A consumer brand wants an entry-level robot vacuum cleaner, made under contract, for small flats with hard floors and thin rugs. Its buyers want the daily dust, crumbs and hair gone without an app or any setting up: one press starts it, one press stops it. It finds its own way, passes under beds, notices furniture by a light touch, stops at stairs and cleans along skirtings. They empty it by hand without tools and charge it with the brand's standard 19 V adapter, whose barrel plug is 5.5 x 2.1 mm. Hair, grit and rough handling are normal.

This is a cheap product, and cost comes before features. The maker is a contract manufacturer of small appliances. It has its own toolroom, plastics and rubber moulding, presswork, machining, gear cutting, wire forming, die cutting, welding, printing and electronics assembly. Castings, extrusions, motors, batteries, bearings and fasteners come from nearby suppliers.

| Need | Target or limit |
|---|---|
| Yearly volume | 50,000 |
| Height | at most 85 mm |
| Length and width, without soft parts | at most 320 mm |
| Mass | at most 1.7 kg |
| Rating | 14.4 V, 20 W |
| Cleaning time per charge | 0.9 h |
| Charging time | at most 5 h |
| Dirt held | 0.2 litre, 0.1 kg |
| Driving speed | at least 0.18 m/s |
| Door sills crossed | up to 8 mm |
| Air speed at the floor | at least 6 m/s |
| Sweeping beyond the body's side | at least 5 mm |
| Push that registers as furniture | at most 3 N |
| Hand on whatever opens for emptying, at its edge against its stop | 10 N |
| Fingertip on any cover of the dirt container, likewise | 4.5 N |
| Safety | IEC 60335-1 and 60335-2-2 |

**Design reasoning**

**1. The energy budget rules out a roller brush**

Twelve AA NiMH cells of 850 mAh give 14.4 V x 0.85 Ah = 12.2 Wh. Over 0.9 h that allows 13.6 W on average. Fan, wheels, side brushes and electronics should draw about 0.9 A, or 13 W. A driven roller in the mouth would add perhaps 4 W and cut the time to 12.2 / 17 = 0.72 h. So the robot cleans by suction and two side brushes. Four lithium cells would be lighter, but they need protection and balancing circuits, and the mass limit doesn't call for them.

**2. Battery ahead of the axle, fan behind it**

The dust bin lies in the middle and lifts out through a lid. The pack lies ahead of it, under the main board, and the fan behind it. Two wheels at x = -14 mm and a caster at x = 96 mm carry the body. I expect the centre of gravity a little over 20 mm ahead of the axle. Exchanging pack and fan motor would move it back by (250 - 66) g x 133 mm / 1470 g = 17 mm and leave the caster almost unloaded.

**3. A small mouth, with the fan on the clean side**

- Two TPE lips, 70 mm long and 15 mm apart, form the mouth. The front one ends 4 mm above the floor, the rear one 0.3 mm.
- The fan should move about 4 litres a second. Through the gaps under both lips and the two open ends that is 0.004 m³/s / (70 x 4.3 + 2 x 13.7 x 10) mm² = 7.0 m/s. A mouth as wide as the 96 mm nozzle would drop to 5.8 m/s, too little.
- Air rises through a 10 x 46 mm throat into the bin, lifts a thin flap, passes a flat filter and leaves through the bin's rear step. The 56 mm impeller meets only filtered air.
- Narrow beads squeeze the foam seals by 30%, so the bin needs little force to seat.

**4. Side brushes that feed that mouth**

Each spindle stands at x = 62, y = 86 mm, and its bristles reach 61 mm. They pass the body's side by about 7 mm. Inward they reach y = 25 mm, and the mouth covers up to 35 mm, so no strip is missed. The hubs lie partly in wells, 3 mm deep, in the belly, and end 8.4 mm above the floor. Under a flat belly they would end 8.4 - 3 = 5.4 mm up, and an 8 mm sill would meet them once the caster is over it. Two 12:60 spur stages bring 4000 rpm down to 160 rpm. With three tufts, that is a stroke every 27 mm of travel. One stage of 25:1 would need a 300-tooth wheel, 150 mm across.

**5. A worm fits the motor beside the wheel**

- Between wheel and bin rim there are 41 mm. A 31 mm motor laid across, one layer of gears and the walls of case and hood need about 44 mm. A worm lets the motor lie fore and aft, in a case 29 mm wide.
- The ratio is 30 x 36/12 = 90. At 6000 rpm the 62 mm wheel turns at 67 rpm, or 0.22 m/s.
- Torque is 2.5 mN m x 90 x 0.45 = 0.10 N m, so both wheels pull 2 x 0.10 / 0.031 = 6.5 N. A rug that resists with a fifth of the weight asks for 2.9 N.
- Rolling a tyre that carries 5.6 N onto an 8 mm sill takes 5.6 N x 20.8 mm = 0.12 N m. The current limit allows a 0.3 N m peak.
- At that peak the nylon pinion's teeth carry 0.1 N m / 4.8 mm = 21 N, or about 18 MPa at the root.
- The worm is brass, and its lead angle of 4.8 degrees should hold the wheel without a brake. The steel axle runs in two sintered bushes. Where its 2.8 mm square begins, 5.6 N x 8 mm bends it with up to 17 MPa.

**6. Wheels that follow the floor over a sill**

Two rigid wheels and a caster stand on any floor, but once the belly rests on a sill, rigid wheels lose their grip. So each gear case swings on a low pivot 45 mm behind the axle and drops 45 x sin 5° = 3.9 mm. A tension spring presses the tyre down with 4.2 N at the top. The nozzle clears the floor by 10 mm. Sloping cheeks on the caster fork lift its small roller onto the sill, and skids on the battery cover protect the nozzle.

**7. Touch and stairs**

The bumper slides 4 mm on two arms. Its springs hold it with 1.3 N and yield fully at 2.3 N. A vane on each arm breaks a light barrier after little more than 1 mm, so there are no contacts to clog. At full speed the robot carries ½ x 1.47 x 0.22² = 36 mJ, and the springs absorb about 7 mJ. A fast blow therefore ends on the stops. Three infrared sensors look down; the side ones lie 47 mm ahead of the axle and the front one 30 mm ahead of the caster's roller, which leaves about 0.14 s to stop when it drives straight ahead.

**8. Opening by hand**

The open lid bears on two heels 15 mm from its pins. 10 N at its edge, 163 mm out, puts 109 N on them and about 20 MPa into the lid's 3 mm neck. The bin cover's heels reach only 4.5 mm from their pins and see about 25 MPa at 4.5 N.

**9. Leads**

All leads end on the main board, and the shell carries none. Each pin-out has its own plug size, so no lead fits where it would do harm. Rear leads lie under hooks in two floor troughs. Wheel leads have slack at the pivots.

**Making**

- Body, cases, bin and fan: moulded ABS, 2 mm walls in the main. Walls lean 1 degree, ribs about 0.6, and edges where the mould halves shut on each other 3.
- Gears: moulded nylon against acetal. Our moulds pull straight, so the worm wheel's teeth are hobbed afterwards.
- Tyres and brush hubs: TPE, moulded over wheel and bristles.
- Worm turned; axle cold-headed; motor plate and battery contacts stamped; springs coiled; seals, flap, filter sheet and bumper strip die cut.
- Bought: motors, pack, bushes, pins, socket, switch, sensors, plugs, bristles and screws.

**Assembly and service**

1. Build each drive in its case, insert it from below, then fit cover and spring.
2. Fit the brush gears, caster, nozzle, sensors and battery contacts.
3. Screw down the fan, with the button on top.
4. Lower the sprung skirt, socket and main board; plug in all leads.
5. Screw on the shell with its lid, then the bumper.
6. Insert battery and bin; snap on the brushes.

The user lifts out the bin and pulls off the brushes. Two screws free the battery.

**Check**

| Target | Verdict |
|---|---|
| 50,000 a year | not shown: most pieces come from moulds and dies, but 100,000 worms are turned and as many worm wheels hobbed; machine and assembly hours must be worked out |
| Height 85 mm | met: 76.2 mm, over the button |
| Length and width 320 mm | met: 283 mm with the bumper out |
| Mass 1.7 kg | met: 1.47 kg |
| 14.4 V, 20 W | met as a rating; a steady 20 W would last only 37 minutes |
| 0.9 h | to be tested: 0.85 Ah / 0.9 A = 0.94 h, with a new pack |
| Charging 5 h | to be tested: 0.85 x 1.2 / 0.25 A = 4.1 h |
| 0.2 litre, 0.1 kg | volume missed in use: the bin holds about that only when brimful; mass met: it adds less than 0.5 N to each wheel |
| 0.18 m/s | met: 0.22 m/s |
| 8 mm sill | to be tested: the brush hubs clear it by 8.4 - 8 = 0.4 mm, and the tyres need a grip of 0.9 or a bite from their lugs; if they slip, the lugs must be deeper |
| 6 m/s | to be tested: 7.0 m/s, if the fan gives its 4 litres a second |
| 5 mm past the side | to be tested: about 7 mm with straight bristles, less where drag bends them back |
| 3 N touch | to be tested: springs 2.3 N, plus friction |
| Stops at stairs | to be tested, also on dark floors and at slanted edges; no sensor looks behind the axle, so the control must reverse only over floor just crossed |
| One press, finds its own way | not shown: button and sensors are drawn, but the control program isn't in the model |
| 10 N on the lid | to be tested: 20 MPa as a mean across the neck, but more beside the two heels |
| 4.5 N on the bin cover | to be tested: 25 MPa in short heels |
| Safety standards | to be tested; the pack has a thermal fuse and a screwed cover |
| Cheap | not costed: pieces, tools and assembly must be priced before release |

One miss needs a change. The bin must grow until it takes 0.2 litre with the flap clear and most of the filter free; the limits leave 8.8 mm of height and 37 mm of length and width for that, and the new size and its mass have to be worked out. The model below doesn't have this change yet, and it holds up the release, since it alters the chassis mould.

The low price leaves some weak spots, which stay open. The brush spindles have no hair seal, though hair is normal here: they must get one, or a guard below the bush. The worm has no bearing at its tip, so shaft and motor need a life test at peak load. Without encoders the robot can judge wheel slip only by motor current, which must be tried on rugs. Grit and drops are untested too.

design.py (build123d, millimetres) builds the pieces and their assembly, and ends with product, the parts list, where each made piece names the folder of its shop programs. Its other words: bodies: what moves as one, the first standing still; joins: how the copies of a body hold; joints: a tree, each at 0 in the pose drawn; after: joints that move first; flexible: thin and springy; stops: copies that meet at the end of a range; couples: gears, screws, belts and cables; rolls: how it runs on the floor; springs: their two ends; cables: drawn only; order: each copy with the way it comes from, and how far; show: about six seconds of the product at work; along: threaded on before the wire is fixed; limbs: a latch, tab or flap that bends as part of its piece; yearly: how many are made in a year; spec: the ratings, loads, sizes and flows of such a product; turn: leaves its place by turning; drives: what moves each axis; tools: tool points with their payload. Part 1 of 4:

FILE: design.py
"""Round robot vacuum cleaner with two driven wheels, two side brushes and a suction fan. X forward, Y left, Z up."""
from functools import cache
from math import acos, atan2, cos, degrees, hypot, pi, radians, sin, sqrt, tan

from build123d import *


# Mouldings and screws
WALL = 2
DRAFT = 1
RIB_DRAFT = 0.6
SHUT_OFF = 3  # the lean of edges along which the mould's halves shut on each other
ROUND, RIB_ROUND = WALL / 2, WALL / 4  # inside corners between walls, and at the roots of ribs
PILOT, BOSS = 2.3, 6  # for 2.9 tapping screws
SMALL_PILOT, SMALL_BOSS = 1.75, 4.8  # for 2.2 tapping screws
PIN_SEAT, PIN_PLAY = 1.97, 2.2  # holes that grip a knurled 2 mm pin, and that turn on it
GEAR_PIN_SEAT, GEAR_PIN_PLAY = 2.96, 3.15  # the same for a 3 mm pin, which is shut in at both ends
BOARD_T = 1.6

# Body
HEIGHT = 75
BODY_R = 139.3
SPLIT_Z = 31  # the white shell meets the black chassis
BELLY_Z = 13
FLOOR_Z = BELLY_Z + WALL
BELLY_R = 129
NOSE_R = 129  # the body behind the bumper
STEP_R, STEP_Z, STEP_CORNER = 121.5, 71.4, 4  # the shelf that the bumper slides on
CREASE_R, CREASE_Z = 136, 71
SEAM_R = 116
LEDGE_HIGH, LEDGE_LOW = 63, 37.5
LEDGE_BEND = (147, 164)  # degrees from the front between which the ledge dips
LEDGE_SLOPE = 0.85
SHELL_END = [(5.5, 119), (-2, 142)]  # where the shell's wall ends beside the bumper
TOWERS = [(100, 58), (-22, 128.4), (-87.5, 95.5)]  # shell screws, left side
TOWER_Z = 56
TOWER_SEAT, TOWER_HOLE = 6.8, 3.6  # wide round the shell's bosses and screws (ISO 273 coarse): the ribs at the rim centre the shell
VENT_ANGLES = [150, 153.3, 156.6, 159.9, 163.2]
VENT_R = (104, 124)

# Lid and button
LID_R, LID_REAR, LID_FRONT = 104, -77, 83
LID_Z = HEIGHT - WALL
LID_GAP, LID_BEVEL = 0.4, 0.7
NOTCH_X, NOTCH_MOUTH, NOTCH_BACK = -68, 46.5, 36.5
LID_HINGE = (86.3, 72.5)
KNUCKLE_R, KNUCKLE_HALF, HINGE_SLOT_HALF, HINGE_RELIEF_HALF = 2.5, 27, 30.5, 36
HINGE_SLOT_X = (80, LID_HINGE[0] + KNUCKLE_R + 0.6)
LID_PIN_Y, PIN_WAY_END = 19, 70  # beyond each pin there is room for a straight punch
LID_OPEN = 100
NECK_T, NECK_FROM, TRAY_Z = 3, 62, 71.5  # the lid thickens toward its knuckle, over a tray in the deck
HEEL_L, HEEL_Y = 15, 8  # the open lid bears on two heels under that tray
DETENT_X, DETENT_HALF, DETENT_Z, DETENT_BEND = -49.5, 5, 55.2, 4.5
DETENT_BARB, DETENT_BITE, DETENT_RAMP = 1.65, 0.75, 40  # the ramp lets go at about 5 N
DETENT_CREST_Z = DETENT_Z + 2.7
BUTTON_X, BUTTON_FRONT, BUTTON_R = -91.6, -80.5, 101.5
BUTTON_HALF_FRONT, BUTTON_HALF_REAR = 24, 32
BUTTON_TOP = 76.2
BUTTON_GUIDE_Y, BUTTON_GUIDE_HOLE, BUTTON_SCREW_Y = 19, 4, 26
BUTTON_BOARD_Z = 64.6
BUTTON_TRAVEL, BUTTON_OVERTRAVEL = 0.25, 0.65
BUTTON_FLANGE_Z = LID_Z - 0.6  # free under the shell, so that no tolerance holds the switch down

# Bumper
BUMPER_X, BUMPER_R = 2.2, 140  # its centre and radius
BUMPER_IN_R, BUMPER_LOW, BUMPER_TOP = 126, 28, 74
BUMPER_END = [(11.5, 124), (4, 142)]  # at its foot
BUMPER_BEVEL_AT, BUMPER_BEVEL, BUMPER_RIB_AT = 85, 6, 83  # degrees: the wall turns in toward each end, behind a rib
BUMPER_STROKE = 4
BUMPER_SCREW_R, BUMPER_SCREW_ANGLES = 136.1, [-68, -26, 26, 68]
STRIP_Z, STRIP_H, STRIP_T, STRIP_ANGLE = 36, 12, 1.5, 79.5
STRIP_R, STRIP_CORNER = 139.9, 3
ARM_Y, ARM_Z, ARM_T = 38, 26, 2.2  # the skirt's guide arms
HOOK_X, SEAT_X = 114, 96
BUMPER_SPRING_Y, BUMPER_SPRING_D, BUMPER_SPRING_WIRE = 31, 6.5, 0.4

# Charging socket, 5.5 x 2.1 barrel
SOCKET_ANGLE, SOCKET_Z = -144, 39.2
SOCKET_HALF, SOCKET_TOP, SOCKET_FACE, SOCKET_FLANGE_Z, SOCKET_BROW = 7, 47, 138.2, -1.7, 0.8

# Drive units
AXLE_X, WHEEL_R, WHEEL_W = -14, 31, 16
UNIT_Y = 86  # the motor's plane; the gear case halves meet here
WHEEL_OUT = 15.8  # from that plane to the wheel
PIVOT_BACK, PIVOT_DOWN, DROP_ANGLE = 45, 11, 5  # the pivot lies low, so that the tyre's pull takes little of its load
PIVOT_X, PIVOT_Z = AXLE_X - PIVOT_BACK, WHEEL_R - PIVOT_DOWN
MODULE, WORM_WHEEL_TEETH, BACKLASH = 0.6, 30, 0.07
GATE_PAD_D, FINAL_GATE_R, COMPOUND_GATE_R, BRUSH_GATE_R = 2.2, 8.5, 4.8, 7  # three pads on a gear's web take the gates, clear of all that rubs
FINAL_MODULE, PINION_TEETH, FINAL_TEETH, FINAL_SHIFT = 0.8, 12, 36, 0.3
WORM_D, WORM_L, WORM_BORE, WORM_CHAMFER, WORM_TIP_X = 7.2, 12, 2, 0.5, -9
WORM_LEAD = pi * MODULE
WORM_GROOVE = 0.42  # width of the thread's root
COMPOUND_UP = (WORM_D + MODULE * WORM_WHEEL_TEETH) / 2
WORM_WHEEL_LEAD = pi * WORM_WHEEL_TEETH * WORM_D  # its helix matches the worm's lead angle of 4.8 degrees
COMPOUND_BACK = sqrt((FINAL_MODULE * (PINION_TEETH + FINAL_TEETH) / 2) ** 2 - COMPOUND_UP**2)
MOTOR_BACK, MOTOR_HOLES = 26, 17
PLATE_T, PLATE_HALF, PLATE_BORE, PLATE_SCREW_HOLE = 0.91, 12.3, 6.6, 3.2
CASE_HALF, CASE_TAIL, CASE_GEAR_R, CASE_COMPOUND_R, CASE_MOTOR_HALF = 14.6, 50, 17.8, 12.4, 15
MOTOR_SEAT_D, WORM_WHEEL_HALF, FINAL_GEAR_Z = 24.5, 2, (4.8, 9.6)
CASE_EARS = [(9.5, 18), (17.6, -10.2), (-33, 17.6)]
TRUNNION_D, TRUNNION_END = 6, 19
LUG_UP, LUG_HALF = 33, 4
AXLE_D, AXLE_AF, AXLE_TIP_D, AXLE_FROM, AXLE_SQUARE_TO, AXLE_TO = 3.95, 2.8, 2.6, -13.8, 24.6, 29
AXLE_KNURLS = [(2.5, 9.5), (AXLE_SQUARE_TO + 0.6, AXLE_TO - 0.5)]  # for the final gear and the wheel
AXLE_PROFILE = [(0, AXLE_FROM), (AXLE_D / 2 - 0.3, AXLE_FROM), (AXLE_D / 2, AXLE_FROM + 0.3), (AXLE_D / 2, AXLE_SQUARE_TO - 0.6),
                (AXLE_TIP_D / 2, AXLE_SQUARE_TO), (AXLE_TIP_D / 2, AXLE_TO - 0.4), (AXLE_TIP_D / 2 - 0.4, AXLE_TO), (0, AXLE_TO)]
BUSH_Z = 10.1
HOOD_X, HOOD_HALF, HOOD_Z = (-77.5, 9.5), 16.4, 57.5
SPRING_HOOK_X, WHEEL_SPRING_D, WHEEL_SPRING_WIRE = -18, 5, 0.5
WHEEL_COVER = [(-40, 68.3), (-51, 68.3), (-51, 114.6), (-57, 114.6), (-68, 107), (-79, 96), (-79, 82), (-89, 79), (-89, 68), (-79, 59), (-40, 59)]
WHEEL_COVER_SCREWS = [(-84, 74), (-45, 63.6), (-55.5, 109.8)]
WHEEL_COVER_GATE = (-40, 64)

# Side brushes and their gears
BRUSH_X, BRUSH_Y, BRUSH_REACH = 62, 86, 62.6
BRUSH_POSE = -68
BRUSH_WELL_Z = BELLY_Z + 3  # wells in the belly take the hubs, so that an 8 mm sill passes under them
TUFT_ROOT, TUFT_Z, TUFT_TILT, TUFT_OFFSET, TUFT_T = 11.5, 13, 16.8, 2.5, 1.2
BRUSH_MODULE, BRUSH_PINION_TEETH, BRUSH_WHEEL_TEETH, BRUSH_SHIFT = 0.5, 12, 60, 0.3
BRUSH_CENTRES = BRUSH_MODULE * (BRUSH_PINION_TEETH + BRUSH_WHEEL_TEETH) / 2
BRUSH_BOX = (BRUSH_X - BRUSH_CENTRES / 2, BRUSH_Y)
BRUSH_MOTOR_IN = BRUSH_CENTRES * sin(radians(60))
BRUSH_COVER_Z = 32.2
BRUSH_COVER_SCREWS = [(-26, -15), (26, -15), (0, 21.6)]
SPINDLE_D, SPINDLE_AF = 5.96, 4.1
SPINDLE_BEAD_D, SPINDLE_BEAD_Z, SPINDLE_TIP_Z = 5, 12, 10  # the brush snaps over the bead, onto the square
SPINDLE_GEAR_Z, BRUSH_GEAR_Z, BRUSH_PINION_L = (22.3, 26.3), (22, 27, 30), 4
SPINDLE_BUSH_Z = SPINDLE_GEAR_Z[0] - 4.1
HUB_LOW, HUB_RIM_Z, HUB_ARM = 8.6, TUFT_Z + 0.3, 11

# Caster
CASTER_X, CASTER_TRAIL, ROLLER_R, ROLLER_W = 96, 7.5, 8.5, 10.8
FORK_GAP = ROLLER_W / 2 + 0.5  # half the room between the cheeks; the play takes the stub of the roller's gate
CASTER_WELL_R, CASTER_RIM_Z, CASTER_SEAT_Z, CASTER_TOP, STEM_D = 15.3, 13.2, 21, 39.5, 5
SKID_Z, SKID_SLOPE = 3.5, 35  # the fork's cheeks lift the roller onto a sill

# Bin, nozzle and fan
BIN_X, BIN_HALF, BIN_Z, BIN_WALL, BIN_LEAD_IN = (-37, 26), 59, (16.4, 68.2), 1.6, 1.5
BIN_MID, BIN_ROUND = sum(BIN_X) / 2, 0.6  # its inside corners leave room for the filter's foot
BIN_STEP_X, BIN_STEP_Z, INLET_STEP_X, INLET_STEP_Z = -23.3, 26.6, 8, 20.2  # the bin's foot lies between two steps
BIN_HINGE, BIN_LUG_HALF, BIN_KNUCKLE, BIN_OPEN, LATCH_BEND = (65.5, 69), 18, (8.5, 17.8), 110, 4.8
BIN_COVER_Z, LATCH_Y, LATCH_Z, LATCH_HOOK, LATCH_HALF, LATCH_TAB = 70.4, -BIN_HALF - 2.2, 57, 1, 7.5, 5.7
LATCH_ROOM_Y = LATCH_Y - LATCH_TAB - 1.2
GRIP_X, GRIP_W, GRIP_HALF, GRIP_DEPTH = 4, 16, 21, 10  # a finger well on each side of a rib
CATCH_X, CATCH_HALF, CATCH_T, CATCH_Z = -10, 4, 1.8, 33  # two arms on the chassis snap over ridges on the bin's ends
CATCH_CREST_Y, CATCH_BITE, CATCH_BEND = 58.6, 0.7, 3.4  # their 45 degree ramps let go at about 10 N
DUCT_X, DUCT_KNEE_Z, DUCT_HALF, DUCT_TOP, DUCT_LEAN = 11, 35, 24.1, 57, 12
WINDOW_Z, WINDOW_HALF = (38, 52), 20
FLAP_T, FLAP_FROM, FLAP_ROOT, FLAP_TO, FLAP_OPEN = 0.05, 1, 18, 21.5, 35  # measured up the duct's face
OUTLET_X, OUTLET_HALF = (-34, -27.7), 41
FILTER_X, FILTER_T, FILTER_LIP, FILTER_KEY_Y = -21.3, 4, 0.9, 53.3
POCKET_X, POCKET_HALF, POCKET_Z = (-41.5, 30.5), 73, 61.8
WELL_PLAY, WELL_LEAD_IN, WELL_Z = 0.8, 3, 31.5
THROAT_X, THROAT_HALF = (12.5, 22.5), 23
NOZZLE_X, NOZZLE_HALF, NOZZLE_Z = (2, 30), 48, 10  # a 10 mm sill passes under it, and only bends the scraper's lips
NOZZLE_FLANGE_Z = BELLY_Z - 1.3  # squeezes the scraper's flange
NOZZLE_SCREW, NOZZLE_BOSS_Z, NOZZLE_SPIGOT = (17.5, 43), 19.4, 5.4
MOUTH_HALF, LIP_T, SCRAPER_X, SCRAPER_HALF, SCRAPER_T = 35, 1.3, (5.2, 27.1), 37.5, 1.5
LIPS = [(10, 0.3), (25, 4)]  # x and lower edge of the lips behind and ahead of the mouth
FAN_X, IMPELLER_R, EYE_R, BLADES = -79, 28, 11.3, 9
VOLUTE_FROM, VOLUTE_TURN, VOLUTE_R, OUTLET_Y = 235, 305, (30.5, 45), -36
DUCT_WALL_Z, SCROLL_BASE_Z, SCROLL_Z, SCROLL_ROOF, FAN_MOTOR_Z = 20, 21.4, 23.2, 36, 38.6
BLADE_Z = (25.8, 34)
FAN_SCREWS = [(-54, 40), (-121.3, 24.4), (-58, -40)]
FAN_MOTOR_HOLES, FAN_EAR_T = 19, 1.8
FAN_DUCT = [(-26.2, 43), (-39, 43), (-50, 33.5), (-84, 33.5), (-99, 14)]  # middle of its wall, left side
FOAM_T, FOAM_SQUEEZE = 2, 0.6
SEAL_T, SEAL_W, SEAL_SQUEEZE, BEAD_W = 3, 3.2, 0.9, 0.6  # narrow beads press into the bin's two seals, with about 4 N in all

# Battery and electronics
CELL_D, CELL_L = 14.5, 50.5  # AA
BAY_X, BAY_W, BAY_HALF, BAY_Z = 54, 45, 55.5, 44.4
BAY_SCREW_Y = 60.2
BAY_STOP_Y = CELL_L + 0.6  # a rib between the contacts stops the pack before it crushes them
CONTACT_T, CONTACT_W, CONTACT_RADIUS, CONTACT_Z, CONTACT_SCREW_Y, CONTACT_PILOT = 0.46, 6, 1, 49, 46, 1.58
CONTACT_LINE = [(CONTACT_SCREW_Y - 3, CONTACT_Z + CONTACT_T / 2), (53.8, CONTACT_Z + CONTACT_T / 2), (53.8, 33), (50.4, 22.3), (54.3, 17)]  # middle of the strip, y and z
MAIN_BOARD_X, MAIN_BOARD_HALF, MAIN_BOARD_Z = (33.5, 91), 47, 52
MAIN_BOARD_SCREWS = [(x, y) for x in (38.5, 72) for y in (-32, 32)]
BARRIER_X = 83
VANE_X = BARRIER_X + 0.7  # the beam is broken after 1.3 mm of the stroke
POWER_PITCH, SIGNAL_PITCH = 2.5, 2  # JST XH and PH
# Ways and pitch. Each pin-out has a plug of its own, so that no lead fits a socket where it would do harm.
PLUG_KINDS = {"Supply": (3, POWER_PITCH), "Power": (2, POWER_PITCH), "Input": (3, SIGNAL_PITCH), "Bridge": (2, SIGNAL_PITCH),
              "Signal": (4, SIGNAL_PITCH), "Button": (5, SIGNAL_PITCH)}
PLUGS = {"battery": ("Supply", (41, 42, 0)), "left wheel": ("Bridge", (51, 42, 0)), "left brush": ("Power", (62, 42, 0)),
         "charger": ("Input", (41, -42, 0)), "right wheel": ("Bridge", (51, -42, 0)), "right brush": ("Power", (62, -42, 0)), "fan": ("Power", (38.5, 21, 90)),
         "left drop": ("Signal", (73.5, 42, 0)), "right drop": ("Signal", (73.5, -42, 0)), "front drop": ("Signal", (86, 0, 90)), "button": ("Button", (38.5, -21, 90))}
DROP_SENSORS = {"front drop": (119, 0, 90), "left drop": (33.5, 113, -10), "right drop": (33.5, -113, 10)}
DROP_BOARD_Z, DROP_SCREW_X, DROP_LEAD_X = 22, 9.5, -8.5
SENSOR_PINS, BARRIER_PINS = (5.5, 2.54), (10, 2.54)
SENSOR_CLIPS, SENSOR_PEG = [(0, -1.9), (0, 1.9)], (-4.65, -2.45)  # TCRT5000, seen on its lenses
THERMISTOR_AT = (BAY_X + CELL_D / 2, 6)  # over the valley between two rows of cells
BUTTON_LEAD_Y = -33
FENCE_X, FENCE_Y, FENCE_Z = -58, (59.3, 60.9), 29.5  # the wall between the bin's seat and each wire trough
WIRE_HOOKS, WIRE_HOOK_Y, WIRE_HOOK_Z, WIRE_HOOK_HALF = [-33, -21, 2, 26], 65.6, 28, 2.4


# Features that many pieces share

def polar(r, angle):
    return r * cos(radians(angle)), r * sin(radians(angle))


def lean(high):
    """How far a shut-off runs sideways over that height."""
    return high * tan(radians(SHUT_OFF))


def rect(x0, x1, y0, y1, r=0):
    with BuildSketch() as s:
        with Locations(((x0 + x1) / 2, (y0 + y1) / 2)):
            RectangleRounded(x1 - x0, y1 - y0, r) if r else Rectangle(x1 - x0, y1 - y0)
    return s.sketch


def outline(points, r=0, grow=0):
    with BuildSketch() as s:
        with BuildLine():
            Polyline(*points, close=True)
        make_face()
        if grow:
            offset(amount=grow, kind=Kind.INTERSECTION)
        if r:
            fillet(s.vertices(), r)
    return s.sketch


def prism(sketch, z0, z1, draft=DRAFT):
    """The sketch at z0, drawn in by the draft on its way to z1."""
    way = (0, 0, 1 if z1 > z0 else -1)
    with BuildPart() as p:
        extrude(sketch, abs(z1 - z0), dir=way)
    sides = [f for f in p.faces() if abs(f.normal_at().Z) < 0.5]
    return Pos(0, 0, z0) * (p.solid().draft(sides, Plane((0, 0, 0), z_dir=way), draft) if draft else p.part)


def block(x0, x1, y0, y1, z0, z1, r=0, draft=DRAFT):
    return prism(rect(x0, x1, y0, y1, r), z0, z1, draft)


def post(at, d, z0, z1, draft=RIB_DRAFT):
    """A boss or a core pin: d across at z0, drafted toward z1."""
    high = abs(z1 - z0)
    tip = d / 2 - high * tan(radians(draft))
    radii = (d / 2, tip) if z1 > z0 else (tip, d / 2)
    return Pos(*at, min(z0, z1)) * (Solid.make_cone(*radii, high) if draft else Solid.make_cylinder(d / 2, high))


def bore(at, d, z0, z1, lead=0.3, draft=0):
    """A hole with a lead-in chamfer at its mouth, z0."""
    way = 1 if z1 > z0 else -1
    tip = d / 2 - abs(z1 - z0) * tan(radians(draft))
    return Pos(*at) * turned([(0, z0), (d / 2 + lead, z0), (d / 2, z0 + way * lead), (tip, z1), (0, z1)])


def pilot(at, d, z0, z1):
    """The drafted hole for a tapping screw, d across half way down."""
    return bore(at, d + abs(z1 - z0) * tan(radians(RIB_DRAFT)), z0, z1, draft=RIB_DRAFT)


def countersink(at, z0, z1):
    """For a 2.9 countersunk screw whose head lies at z0."""
    way = 1 if z1 > z0 else -1
    return Pos(*at) * turned([(0, z0), (2.75, z0), (1.6, z0 + way * 1.15), (1.6, z1), (0, z1)])


def turned(points, angles=(0, 360), rounds=()):
    """A profile (r, z) turned about Z. rounds: (corner, radius)."""
    with BuildPart() as p:
        with BuildSketch(Plane.XZ) as s:
            add(outline(points))
            for corner, radius in rounds:
                fillet(s.vertices().sort_by_distance((*corner, 0))[0], radius)
        revolve(axis=Axis.Z, revolution_arc=angles[1] - angles[0])
    return Rot(0, 0, angles[0]) * p.part


def hopper(low, z0, high, z1):
    """A straight loft from one sketch at z0 to another at z1."""
    with BuildPart() as p:
        loft([Pos(0, 0, z0) * low.face(), Pos(0, 0, z1) * high.face()], ruled=True)
    return p.part


def along_y(sketch, y0, y1):
    """A sketch in x and z, drawn from y0 to y1."""
    return Plane.XZ * prism(sketch, -y1, -y0, 0)


def along_x(sketch, x0, x1):
    """A sketch in y and z, drawn from x0 to x1."""
    return Plane.YZ * prism(sketch, x0, x1, 0)


def disc(at, d):
    with BuildSketch() as s:
        with Locations(at):
            Circle(d / 2)
    return s.sketch


def square(across, turn=0):
    with BuildSketch() as s:
        Rectangle(across, across, rotation=turn)
    return s.sketch


def opening(x, half, grow=0):
    """The plan of an air passage, or grown, of its seal."""
    return rect(x[0] - grow, x[1] + grow, -half - grow, half + grow, 2 + grow)


def level(shape, z):
    """The edges that lie at that height."""
    return shape.edges().filter_by(lambda edge: all(abs((edge @ t).Z - z) < 0.01 for t in (0, 0.3, 1)))


def nearest(shape, *points):
    """The edge next to each point."""
    return [shape.edges().sort_by_distance(point)[0] for point in points]


def sharp_edges(shape, inside=True, x=(-200, 200), y=(0, 200), z=(-200, 200)):
    """The edges at which two faces meet in a sharp inside, or outside, corner, within those ranges; y counts to both sides."""
    def is_corner(edge):
        faces = [face for face, edges in rims if edge in edges]
        if len(faces) < 2:
            return False
        a, b = (face.normal_at(edge @ 0.5) for face in faces)
        return a.get_angle(b) > 20 and shape.is_inside(edge @ 0.5 + (a - b).normalized() * 0.1) == inside

    rims = [(face, set(face.edges())) for face in shape.faces()]
    edges = shape.edges().filter_by_position(Axis.X, *x).filter_by_position(Axis.Z, *z)
    return edges.filter_by(lambda edge: y[0] <= abs(edge.center().Y) <= y[1] and is_corner(edge))


def rounded(shape, z, r):
    """The shape with its edges at that height rounded."""
    return shape.solid().fillet(r, level(shape, z))


def rooted(shape, z, r=ROUND):
    """A wall or boss with a fillet round its root, where it grows from a face at the height z."""
    way = 1 if shape.center().Z > z else -1
    ground = block(-200, 200, -200, 200, z, z - way * 0.3, draft=0)
    grown = (shape + ground).solid()
    grown = grown.fillet(r, level(grown, z).filter_by_position(Axis.X, -199, 199).filter_by_position(Axis.Y, -199, 199))
    return grown - [Solid.extrude(face, (0, 0, -way)) for face in grown.faces().filter_by(Plane.XY) if abs(face.center().Z - z) < 0.001]


def mirrored(shape, plane=Plane.XZ):
    return shape.mirror(plane)


def both_sides(*shapes):
    return [*shapes, *map(mirrored, shapes)]


def left_and_right(points):
    return [(x, side * y) for x, y in points for side in (1, -1)]


def cut(shapes):
    add(shapes, mode=Mode.SUBTRACT)


# Top shell, lid, button and bumper

def ahead_of(end, back=0):
    """The plan of all that lies in front of a pair of end lines."""
    (x0, y0), (x1, y1) = end
    left = [(x0 - back, y0 - 30), (x0 - back, y0), (x1 - back, y1), (x1 - back, 170), (170, 170)]
    return outline(left + [(x, -y) for x, y in reversed(left)])


def above_ledge(inset):
    """All that lies above the sloping ledge, which dips across the rear."""
    def height(angle):
        t = min(max((180 - abs(angle - 180) - LEDGE_BEND[0]) / (LEDGE_BEND[1] - LEDGE_BEND[0]), 0), 1)
        return LEDGE_HIGH + (LEDGE_LOW - LEDGE_HIGH) * t * t * (3 - 2 * t)

    spread = 0.9 * inset  # the inner dip is wider, to keep the wall even
    rails = [Edge.make_spline([(*polar(BODY_R - 0.5 - inset + out, a), height(a + spread * (1 if a < 180 else -1)) - inset / 2 - out * LEDGE_SLOPE)
                               for a in range(80, 281, 2)], parameters=list(range(101))) for out in (-4, 3)]
    return Solid.extrude(Face.make_surface_from_curves(*rails), (0, 0, 50))


def shell_body(inset):
    """The shell's outer form, or with an inset the room inside it."""
    low, top = SPLIT_Z - inset, HEIGHT - inset
    with BuildPart() as band:
        add(turned([(130, low), (BODY_R - inset, low), (BODY_R - inset - 0.6, 68), (130, 68)], (84, 276)))
        cut(above_ledge(inset))
    with BuildPart() as body:
        with BuildSketch(Plane.XZ) as section:
            with BuildLine():
                crease = (CREASE_R - inset, CREASE_Z - 0.8 * inset)
                Polyline(crease, (CREASE_R + 0.9 - inset, low), (0, low), (0, top), (LID_R + 1, top))
                Spline((LID_R + 1, top), (SEAM_R, top - 0.5), (127, top - 1.8), crease, tangents=[(1, 0), (1, -0.36)])
            make_face()
            if inset:
                fillet(section.vertices().sort_by_distance((*crease, 0))[0], ROUND)
        revolve(axis=Axis.Z)
        add(band.part)
        shelf = [(STEP_R - 0.2 - inset, 80), (STEP_R - inset, STEP_Z - inset), (NOSE_R - 0.7 - inset, STEP_Z - inset), (NOSE_R + 0.05 - inset, 27), (150, 27), (150, 80)]
        cut(turned(shelf, (-100, 100)) & prism(ahead_of(SHELL_END, inset + 0.8), 82, 25))
        if inset:  # the inside corners under shelf, step and ledge
            fillet(nearest(body, (NOSE_R - inset, 1, STEP_Z - inset), (STEP_R - inset, 1, top), (STEP_R - inset, -1, top), (inset - BODY_R, 1, LEDGE_LOW - inset)), ROUND)
            fillet(nearest(body, *[(SHELL_END[1][0], side * (BODY_R - inset), 45) for side in (1, -1)]), ROUND)
        else:
            fillet(nearest(body, *[(SHELL_END[0][0] - 1.5, side * STEP_R, STEP_Z + 1.3) for side in (1, -1)]), STEP_CORNER)
            fillet(nearest(body, (STEP_R, 1, STEP_Z)), RIB_ROUND)
            fillet(nearest(body, *[(2, side * NOSE_R, 45) for side in (1, -1)]), ROUND)  # where the wall steps in behind the bumper
    return body.part


def lid_outline(grow):
    with BuildSketch() as s:
        Circle(LID_R + grow)
        add(rect(LID_REAR - grow, LID_FRONT + grow, -120, 120), mode=Mode.INTERSECT)
    return s.sketch


def button_outline(grow):
    with BuildSketch() as s:
        add(outline([(BUTTON_FRONT, -BUTTON_HALF_FRONT), (BUTTON_FRONT, BUTTON_HALF_FRONT), (2 * -96.5 - BUTTON_FRONT, 2 * BUTTON_HALF_REAR - BUTTON_HALF_FRONT),
                     (2 * -96.5 - BUTTON_FRONT, BUTTON_HALF_FRONT - 2 * BUTTON_HALF_REAR)], grow=grow))
        Circle(BUTTON_R + grow, mode=Mode.INTERSECT)
        fillet(s.vertices().group_by(Axis.X)[-1], 7 + grow)
        fillet(s.vertices().group_by(Axis.X)[0], max(2 + grow, 0.5))
    return s.sketch


def finger_scoop(grow):
    rear = LID_REAR - LID_GAP
    floor = 68.5 - grow
    scoop = hopper(rect(rear + 7 - grow, -60 + grow, -NOTCH_BACK - grow, NOTCH_BACK + grow, 3 + grow), floor,
                   rect(rear + 0.3 - grow, -57 + grow, -NOTCH_MOUTH - grow, NOTCH_MOUTH + grow, 3 + grow), LID_Z + 0.1)
    return rounded(scoop, floor, ROUND + grow)


SOCKET_PLACE = Rot(0, 0, SOCKET_ANGLE)


def socket_half(z):
    """Half the width of the socket's holder, whose sides lean with those of its notch"""
    return SOCKET_HALF + lean(SOCKET_Z - z)


def socket_notch():
    half = socket_half(SPLIT_Z - 1) + 0.15
    return SOCKET_PLACE * block(130, 145, -half, half, SPLIT_Z - 1, SOCKET_TOP + 0.1, draft=SHUT_OFF)


def hinge_slot():
    return block(*HINGE_SLOT_X, -HINGE_SLOT_HALF, HINGE_SLOT_HALF, HEIGHT + 1, TRAY_Z - WALL, draft=0)


def hinge_relief():
    """A bevel along the hinge's slot, which runs out toward both ends. It keeps the open lid off the slot's edge."""
    back, front = LID_FRONT + LID_GAP - 0.5, HINGE_SLOT_X[1]
    low = [(back, -HINGE_SLOT_HALF), (front, -HINGE_SLOT_HALF), (front, HINGE_SLOT_HALF), (back, HINGE_SLOT_HALF)]
    high = [(back, -HINGE_RELIEF_HALF), (front + 1, -HINGE_SLOT_HALF - 0.5), (front + 1, HINGE_SLOT_HALF + 0.5), (back, HINGE_RELIEF_HALF)]
    return hopper(outline(low), HEIGHT - 0.9, outline(high), HEIGHT + 0.1)


def bin_pocket():
    """The outside of the pocket and the well that hang under the deck."""
    floor, knee = POCKET_Z - 1.8, POCKET_Z - WELL_LEAD_IN - 1.2
    with BuildPart() as pocket:
        add(rounded(block(POCKET_X[0] - WALL, POCKET_X[1] + WALL, -POCKET_HALF - WALL, POCKET_HALF + WALL, LID_Z - 1, floor, 10), floor, ROUND))
        add(hopper(bin_rect(WELL_PLAY + 1.75), knee, bin_rect(WELL_PLAY + 3.7), floor))
        add(prism(bin_rect(WELL_PLAY + 1.75), knee, WELL_Z))
        fillet(sharp_edges(pocket.part), ROUND)
    return rooted(pocket.part, LID_Z - WALL)


def bin_well():
    return prism(bin_rect(WELL_PLAY), POCKET_Z + 1, WELL_Z)


def latch_room():
    """Room for the bin's latch and its tab. The hood of the right drive unit closes its outer side."""
    return block(BIN_MID - LATCH_HALF - 2, BIN_MID + LATCH_HALF + 2, LATCH_ROOM_Y, -BIN_HALF + 1, POCKET_Z + 1, LATCH_Z - LATCH_TAB - 2.6, draft=SHUT_OFF)


def catch_room():
    """The notch in the well's wall for the left catch."""
    return block(CATCH_X - CATCH_HALF - 2.4, CATCH_X + CATCH_HALF + 2.4, BIN_HALF - 2, BIN_HALF + 4, WELL_Z - 1, CATCH_Z + 9, draft=SHUT_OFF)


def detent_ramp_z(inward):
    return DETENT_CREST_Z + inward / tan(radians(DETENT_RAMP))


def detent_window():
    return block(DETENT_X - 3, DETENT_X + 3, -DETENT_HALF - 1, DETENT_HALF + 1, LID_Z + 1, detent_ramp_z(DETENT_BITE) + 1.5, draft=SHUT_OFF)


def make_top_shell():
    hx, hz = LID_HINGE
    rear = LID_REAR - LID_GAP
    with BuildPart() as shell:
        add(shell_body(0))
        cut(shell_body(WALL))
        for r, z in ((SEAM_R, HEIGHT - 0.5), (LID_R + 0.1, HEIGHT)):  # the seams of the trim ring
            cut(turned([(r, z - 0.45), (r + 0.5, z + 0.3), (r - 0.5, z + 0.3)]))
        # the deck under the lid, its finger scoop and tray, and the well for the bin
        add(prism(lid_outline(LID_GAP + WALL), LID_Z + 0.5, LID_Z - WALL))
        add(finger_scoop(1.7))
        add(block(NECK_FROM - WALL, HINGE_SLOT_X[0] + 1, -KNUCKLE_HALF - 1, KNUCKLE_HALF + 1, LID_Z - 1, TRAY_Z - WALL, draft=0))
        add(bin_pocket())
        add(block(BIN_MID - LATCH_HALF - 3.8, BIN_MID + LATCH_HALF + 3.8, LATCH_ROOM_Y + lean(2), -BIN_HALF - 0.3, POCKET_Z - 1, LATCH_Z - LATCH_TAB - 4.4, draft=SHUT_OFF))
        add(block(DETENT_X - 5, DETENT_X - DETENT_BARB + DETENT_BITE + 0.23, -10, 10, LID_Z - 1, detent_ramp_z(DETENT_BITE))
            & block(-60, -40, -DETENT_HALF - 1, DETENT_HALF + 1, LID_Z + 1, DETENT_Z, draft=SHUT_OFF))  # the detent's catch, as wide as its window
        cut(prism(lid_outline(LID_GAP), HEIGHT + 0.5, LID_Z))
        cut(along_y(outline([(rear + 0.1, HEIGHT - LID_BEVEL - 0.1), (rear + 0.1, HEIGHT + 0.1), (rear - LID_BEVEL - 0.1, HEIGHT + 0.1)]), -LID_R, LID_R)
            & post((0, 0), 2 * LID_R, LID_Z, HEIGHT + 1, 0))
        cut(hopper(lid_outline(LID_GAP - 0.2), HEIGHT - LID_BEVEL - 0.2, Pos(LID_BEVEL + 0.3, 0) * lid_outline(LID_GAP - 0.2), HEIGHT + 0.1))  # the lid's front edge swings past this bevel
        cut(finger_scoop(0))
        cut(block(NECK_FROM, HINGE_SLOT_X[0] + 1, -KNUCKLE_HALF - 0.3, KNUCKLE_HALF + 0.3, LID_Z + 1, TRAY_Z, draft=0))
        cut(rounded(block(*POCKET_X, -POCKET_HALF, POCKET_HALF, LID_Z + 1, POCKET_Z, 8), POCKET_Z, ROUND))
        cut([bin_well(), hopper(bin_rect(WELL_PLAY - 0.2), POCKET_Z - WELL_LEAD_IN, bin_rect(WELL_PLAY + WELL_LEAD_IN + 0.2), POCKET_Z + 0.3)])
        cut([*both_sides(catch_room()), latch_room(), detent_window()])
        # the lid's hinge: each pin lies under the skin, on a rib that also stiffens the tray
        cut([hinge_slot(), hinge_relief()])
        front = HINGE_SLOT_X[1] + 1.5
        rib = outline([(NECK_FROM - 8, LID_Z - 1), (NECK_FROM - 8, LID_Z - WALL), (NECK_FROM + 8, 66), (front - 3, 66), (front, hz - 2), (front, LID_Z + 0.5),
                       (front - 1.5, LID_Z + 0.5), (front - 1.5, hz), (NECK_FROM, hz)])
        add(both_sides(along_y(rib, KNUCKLE_HALF, HINGE_SLOT_HALF + 1) & block(0, 100, KNUCKLE_HALF + 0.3, HINGE_SLOT_HALF, HEIGHT - 1, 60, draft=0.5),
                       block(hx + PIN_PLAY / 2, front, HINGE_SLOT_HALF - 0.1, HINGE_SLOT_HALF + 5, LID_Z + 0.5, hz - 1.5, draft=0) - hinge_slot()))
        cut(both_sides(along_y(disc(LID_HINGE, PIN_PLAY), KNUCKLE_HALF, PIN_WAY_END)))
        cut(both_sides(block(hx - PIN_PLAY / 2, hx + PIN_PLAY / 2, HINGE_SLOT_HALF, PIN_WAY_END, hz, 70, draft=0)))
        cut(prism(button_outline(0.3), 72, HEIGHT + 1, 0))
        # the socket's notch, under a sloping brow
        r = BODY_R - 0.3
        brow = outline([(r - 1, SOCKET_TOP), (r + SOCKET_BROW, SOCKET_TOP), (r + SOCKET_BROW, SOCKET_TOP + 0.6), (r - 1, SOCKET_TOP + 2.8)])
        add(SOCKET_PLACE * along_y(brow, -SOCKET_HALF - 0.2, SOCKET_HALF + 0.2))
        cut(socket_notch())
        # bosses
        for at in left_and_right(TOWERS):
            under = 72.7 if hypot(*at) < STEP_R else 71.1
            add(post(at, BOSS + 0.3, under + 0.4, TOWER_Z))
            cut(pilot(at, PILOT, TOWER_Z, under - 0.8))
    return shell.part


def lid_heel():
    """The section of a heel, drawn as it lies with the lid open, and turned back."""
    stop = TRAY_Z - WALL - LID_HINGE[1]
    lying = [(0, 1.6), (-2.6, 0.4), (-5.8, stop - 0.4), (-HEEL_L, stop), (0.2 - HEEL_L, stop - 2.3), (-4.3, stop - 3.6), (0.5, -1.9)]
    return Pos(*LID_HINGE) * Rot(0, 0, LID_OPEN) * outline(lying)


def heel_width(low):
    """All that lies between the drafted ends of the left heel, down to a height."""
    return block(LID_HINGE[0] - 5, LID_HINGE[0] + 40, HEEL_Y, KNUCKLE_HALF, LID_HINGE[1], low, draft=SHUT_OFF)


def make_lid():
    hx, hz = LID_HINGE
    with BuildPart() as lid:
        with BuildSketch(Plane.XY.offset(LID_Z)) as plan:
            add(lid_outline(0))
            cut(outline([(LID_REAR, -NOTCH_MOUTH), (NOTCH_X, -NOTCH_BACK), (NOTCH_X, NOTCH_BACK), (LID_REAR, NOTCH_MOUTH)]))
            fillet(plan.vertices().filter_by_position(Axis.X, NOTCH_X - 1, NOTCH_X + 1), 12)
        extrude(amount=WALL)
        chamfer(lid.edges().group_by(Axis.Z)[-1].filter_by(lambda edge: edge.length < 140), LID_BEVEL)
        cut(along_y(outline([(LID_FRONT, HEIGHT - LID_BEVEL), (LID_FRONT - 0.8, LID_Z), (LID_FRONT, LID_Z)]), -LID_R, LID_R))  # swings clear of the shell
        # the neck, and the knuckle, which is cored from below between its pins
        neck = HEIGHT - NECK_T
        add(along_y(outline([(NECK_FROM, HEIGHT), (NECK_FROM, LID_Z), (LID_FRONT - 3, neck), (hx, neck), (hx, HEIGHT)]), -KNUCKLE_HALF, KNUCKLE_HALF))
        add(along_y(disc(LID_HINGE, 2 * KNUCKLE_R), -KNUCKLE_HALF, KNUCKLE_HALF))
        cut(block(hx - 3, hx + 3, 2 - LID_PIN_Y, LID_PIN_Y - 2, hz - 3, neck, draft=0))
        add(both_sides(along_y(lid_heel(), HEEL_Y - 1, KNUCKLE_HALF) & heel_width(hz - 2 * HEEL_L)))
        cut(both_sides(Plane.XZ * bore(LID_HINGE, PIN_SEAT, -KNUCKLE_HALF, -LID_PIN_Y)))
        # detent
        add(block(DETENT_X - 0.6, DETENT_X + 1, -DETENT_HALF, DETENT_HALF, LID_Z + 0.5, DETENT_Z, draft=RIB_DRAFT))
        crest = DETENT_X - DETENT_BARB
        lead_in = [(DETENT_X + 0.2, DETENT_Z), (crest, DETENT_CREST_Z - 0.3)]
        add(along_y(outline([*lead_in, (crest, DETENT_CREST_Z), (DETENT_X, detent_ramp_z(DETENT_BARB))]), 1 - DETENT_HALF, DETENT_HALF - 1))
        cut(along_y(outline([*lead_in, (crest, DETENT_Z)]), -DETENT_HALF, DETENT_HALF))
        cut(along_y(outline([(DETENT_X - 0.7, LID_Z), (NOTCH_X - 1, LID_Z), (NOTCH_X - 1, LID_Z + 0.25)]), 1 - DETENT_HALF, DETENT_HALF - 1))  # draft for the barb's slide
    return lid.part


def make_button():
    with BuildPart() as button:
        add(prism(button_outline(0), BUTTON_FLANGE_Z, BUTTON_TOP))
        chamfer(button.edges().group_by(Axis.Z)[-1], 1, 1.5, reference=button.faces().sort_by(Axis.Z)[-1])
        with BuildSketch(Plane.XY.offset(BUTTON_FLANGE_Z)):  # the flange that the shell traps
            add(button_outline(1.6))
            cut(rect(BUTTON_FRONT - 2.5, 0, -50, 50))
        extrude(amount=-1.4)
        cut(prism(button_outline(-1.6), LID_Z - 2.5, BUTTON_TOP - 1.7, RIB_DRAFT))
        plunger = BUTTON_BOARD_Z + BOARD_T + TACT_SWITCH_H
        add([block(BUTTON_X - x, BUTTON_X + x, -y, y, BUTTON_TOP - 1, plunger, draft=0) for x, y in ((2, 0.55), (0.55, 2))])  # bears on the switch
        stop = BUTTON_BOARD_Z + BOARD_T + BUTTON_TRAVEL + BUTTON_OVERTRAVEL
        for x, y in left_and_right([(BUTTON_X, BUTTON_GUIDE_Y)]):  # guide pins, with fins that take a hard press off the switch
            add([post((x, y), 3, BUTTON_TOP - 1, BUTTON_BOARD_Z - 1), block(x - 3.2, x + 3.2, y - 0.6, y + 0.6, BUTTON_TOP - 1, stop, draft=0.5)])
    return button.part


def bumper_screws():
    return [(BUMPER_X + x, y) for x, y in (polar(BUMPER_SCREW_R, a) for a in BUMPER_SCREW_ANGLES)]


def bumper_core():
    """All that lies within the bumper's wall, and the inner part of that wall."""
    r = BUMPER_R
    return Pos(BUMPER_X, 0) * turned([(0, BUMPER_LOW), (r - 1.5, BUMPER_LOW), (r - 1.9, 59.4), (r - 3.4, 61.2), (r - 3.6, 70.3), (r - 5, 72.5),
                                      (BUMPER_IN_R + 1, 72.5), (BUMPER_IN_R, STEP_Z + 0.3), (0, STEP_Z + 0.3)], (-100, 100))


def between_bumper_ends():
    return prism(ahead_of(BUMPER_END), BUMPER_LOW, BUMPER_TOP + 1, SHUT_OFF)


def make_bumper():
    r, top = BUMPER_R, BUMPER_TOP
    outside = [(r, BUMPER_LOW), (r - 0.4, 60), (r - 2, 61.8), (r - 2.2, top - 0.7), (BUMPER_IN_R + 4, top), (BUMPER_IN_R, top)]
    inside = [(BUMPER_IN_R, STEP_Z + 0.3), (r - 4.3, STEP_Z + 0.1), (r - 4, 61), (r - 2.4, 59.2), (r - WALL, BUMPER_LOW)]
    with BuildPart() as bumper:
        with Locations((BUMPER_X, 0)):
            add(turned(outside + inside, (-92, 92), [(outside[3], 3.5), (outside[5], 0.8), (inside[1], 1.6)]))
        add(between_bumper_ends(), mode=Mode.INTERSECT)
        x, y = polar(r, BUMPER_BEVEL_AT)
        turned_in = Pos(BUMPER_X + x, y, 0.1) * Rot(0, 0, BUMPER_BEVEL) * Pos(-x, -y) * turned([(100, BUMPER_LOW - 1), (r, BUMPER_LOW - 1), *outside[1:5], (100, top)], (75, 100), [(outside[3], 3.5)])
        cut(both_sides(block(0, BUMPER_X + x + 2, BUMPER_IN_R + 4, r + 5, BUMPER_LOW - 0.5, top + 1, draft=0) - turned_in))
        add(both_sides(Location((BUMPER_X, 0), BUMPER_RIB_AT) * block(r - 6, r, -0.9, 0.9, top, BUMPER_LOW + 4, draft=0.5) & bumper_core()))
        for at in bumper_screws():
            add(post(at, 5, top, BUMPER_LOW, 0.5) & bumper_core())
            cut(pilot(at, SMALL_PILOT, BUMPER_LOW, BUMPER_LOW + 9.5))
    return bumper.part


def make_bumper_strip():
    """A die-cut rubber strip with round corners, laid round the bumper."""
    with BuildPart() as strip:
        add(turned(rectangle_points(STRIP_R, STRIP_R + STRIP_T, STRIP_Z - STRIP_H / 2, STRIP_Z + STRIP_H / 2), (-STRIP_ANGLE, STRIP_ANGLE)))
        fillet([e for e in strip.edges().filter_by(GeomType.LINE) if e.length < 2], STRIP_CORNER)
    return strip.part


def rectangle_points(u0, u1, v0, v1):
    return [(u0, v0), (u1, v0), (u1, v1), (u0, v1)]


def make_socket_holder():
    """Z points out of the robot, Y up. The socket's front block is pressed into its pocket."""
    low, high = SPLIT_Z - SOCKET_Z, SOCKET_TOP - SOCKET_Z
    with BuildPart() as holder:
        foot, head = socket_half(SPLIT_Z), socket_half(SOCKET_TOP)
        add(prism(outline([(-foot, low), (foot, low), (head, high), (-head, high)]), SOCKET_FLANGE_Z, 0))
        add(block(-SOCKET_HALF - 2.5, SOCKET_HALF + 2.5, low, high + 1.5, SOCKET_FLANGE_Z, 2 * SOCKET_FLANGE_Z, 1, 0))  # trapped behind the shell's wall
        add(block(-6.2, 6.2, low + 0.1, 6.2, -3, -4.4, 1))
        cut(block(-4.48, 4.48, -6.48, 4.48, -8, -1.5, draft=0))
        cut(bore((0, 0), 7, 0, -2, 0.5))
    return holder.part


# Chassis and what is screwed to it

def chassis_body(inset):
    """The chassis' outer form, or with an inset the room inside it."""
    top, low = SPLIT_Z + inset, BELLY_Z + inset
    rim = (BODY_R - 0.5 - inset, 23 + 0.4 * inset)
    with BuildPart() as body:
        add(turned([(0, low), (BELLY_R - 0.4 * inset, low), rim, (BODY_R - inset, top), (0, top)], rounds=[(rim, 6 - inset)]))
        nose = [(NOSE_R - 2.6 - inset, 8), (NOSE_R + 0.5 - inset, 35), (150, 35), (150, 8)]
        cut(turned(nose, (-100, 100)) & prism(ahead_of(SHELL_END, inset + 0.3), 8, 36))
        fillet(level(body, low) if inset else nearest(body, (NOSE_R, 1, low)), ROUND + WALL - inset)
    return body.part


def hood(grow):
    """The room for the left drive unit, or grown by the wall, its outside."""
    low = BELLY_Z + 1.5 if grow else BELLY_Z - 1
    wheel_y = UNIT_Y + WHEEL_OUT
    with BuildPart() as room:
        add(block(AXLE_X - WHEEL_R - 2.5 - grow, AXLE_X + WHEEL_R + 2.5 + grow, wheel_y - 2.3 - grow, wheel_y + WHEEL_W + 2.3 + grow, low, 2 * WHEEL_R + 1.5 + grow))
        fillet(room.edges().group_by(Axis.Z)[-1].filter_by(Axis.Y), 29 + grow)
        fillet(room.edges().group_by(Axis.Z)[-1].filter_by(Axis.X), ROUND + grow)
        add(rounded(block(HOOD_X[0] - grow, HOOD_X[1] + grow, UNIT_Y - HOOD_HALF - grow, UNIT_Y + HOOD_HALF + grow, low, HOOD_Z + grow, 8 + grow), HOOD_Z + grow, ROUND + grow))
        if grow:
            fillet(sharp_edges(room.part), 1.5 * ROUND)
            add(rooted(room.part, FLOOR_Z), mode=Mode.REPLACE)
        niche = TRUNNION_END + 0.6 + grow
        add(block(PIVOT_X - 6 - grow, PIVOT_X + 6 + grow, UNIT_Y - niche, UNIT_Y + niche, low, PIVOT_Z + 2.5 * grow))
    return room.part


def battery_cover_outline(grow):
    with BuildSketch() as s:
        add(rect(BAY_X - BAY_W / 2 - 1.2 - grow, BAY_X + BAY_W / 2 + 1.2 + grow, -BAY_HALF - 1.2 - grow, BAY_HALF + 1.2 + grow, 2 + grow))
        add(rect(BAY_X - 6 - grow, BAY_X + 6 + grow, -BAY_SCREW_Y - 4.5 - grow, BAY_SCREW_Y + 4.5 + grow, 4 + grow))
    return s.sketch


def brush_box(grow, z0, z1):
    """The room for the left brush's gears, about the middle of its two wheels."""
    r = BRUSH_MODULE * BRUSH_WHEEL_TEETH / 2 + 1.3 + grow
    half = BRUSH_CENTRES / 2
    with BuildSketch() as s:
        SlotCenterToCenter(2 * half, 2 * r)
        add(rect(-11.3 - grow, 11.3 + grow, -BRUSH_MOTOR_IN - 4.6 - grow, 0, 3 + grow))
    return prism(s.sketch, z0, z1)


def fan_duct_outline(grow):
    return outline(FAN_DUCT + [(x, -y) for x, y in reversed(FAN_DUCT)], 4 + grow, grow)


def sensor_place(name):
    x, y, angle = DROP_SENSORS[name]
    return Location((x, y, 0), (0, 0, angle))


def arm_slot():
    """The slot in which the bumper's left arm slides. It widens to the rear, so that a slanted blow can yaw the bumper."""
    rear, front, end = ARM_T / 2 + 0.85, ARM_T / 2 + 0.5, HOOK_X + 4
    plan = outline([(SEAT_X - 3, ARM_Y - rear), (end, ARM_Y - front), (end, ARM_Y + front), (SEAT_X - 3, ARM_Y + rear)])
    return prism(plan, SPLIT_Z + 1, ARM_Z - 3.1, 0.5)


def nose_notch():
    """Where that arm passes through the nose's wall."""
    half = ARM_T / 2 + 0.85
    return block(HOOK_X + 4, NOSE_R, ARM_Y - half, ARM_Y + half, SPLIT_Z + 1, ARM_Z - 3.1, draft=SHUT_OFF)


def tapered(section, x, half):
    """A hook or the window under it: a section in y and z, with the given half width at the belly, whose sides lean in."""
    return along_x(outline(section), x - 10, x + 10) & block(x - half, x + half, 50, 70, BELLY_Z, CATCH_Z + 5, draft=SHUT_OFF)


def catch(section):
    """A section of the left catch for the bin."""
    return tapered(section, CATCH_X, CATCH_HALF + 0.3)


def wire_hook(x, back, top):
    """A left wire hook, from that y to its tip and up to that height."""
    tip = WIRE_HOOK_Y + lean(WIRE_HOOK_Z - BELLY_Z)
    return tapered([(back, BELLY_Z), (tip, BELLY_Z), (tip - lean(top - BELLY_Z), top), (back + 0.14, top)], x, WIRE_HOOK_HALF)


def spring_hook_width(rear, front, top):
    return block(SPRING_HOOK_X - rear, SPRING_HOOK_X + front, UNIT_Y - 1.6, UNIT_Y + 1.6, HOOD_Z, top, draft=SHUT_OFF)


CATCH_FACE_Y = CATCH_CREST_Y + CATCH_BITE + 0.25
CATCH_FACE = [(CATCH_FACE_Y + 0.2, BELLY_Z), (CATCH_FACE_Y, CATCH_Z - 0.25), (CATCH_CREST_Y, CATCH_Z + CATCH_BITE)]

def hook_windows():
    """The left side's windows under the bin's catch, the wire hooks and the wheel spring's hook."""
    front, top = CATCH_CREST_Y - 1.2, CATCH_Z + CATCH_BITE
    return [catch([*CATCH_FACE, (front, top), (front - lean(top - BELLY_Z), BELLY_Z)]),
            *[wire_hook(x, FENCE_Y[1] + 0.2, WIRE_HOOK_Z) for x in WIRE_HOOKS], spring_hook_width(0.4, 3, WHEEL_R + LUG_UP + 1)]
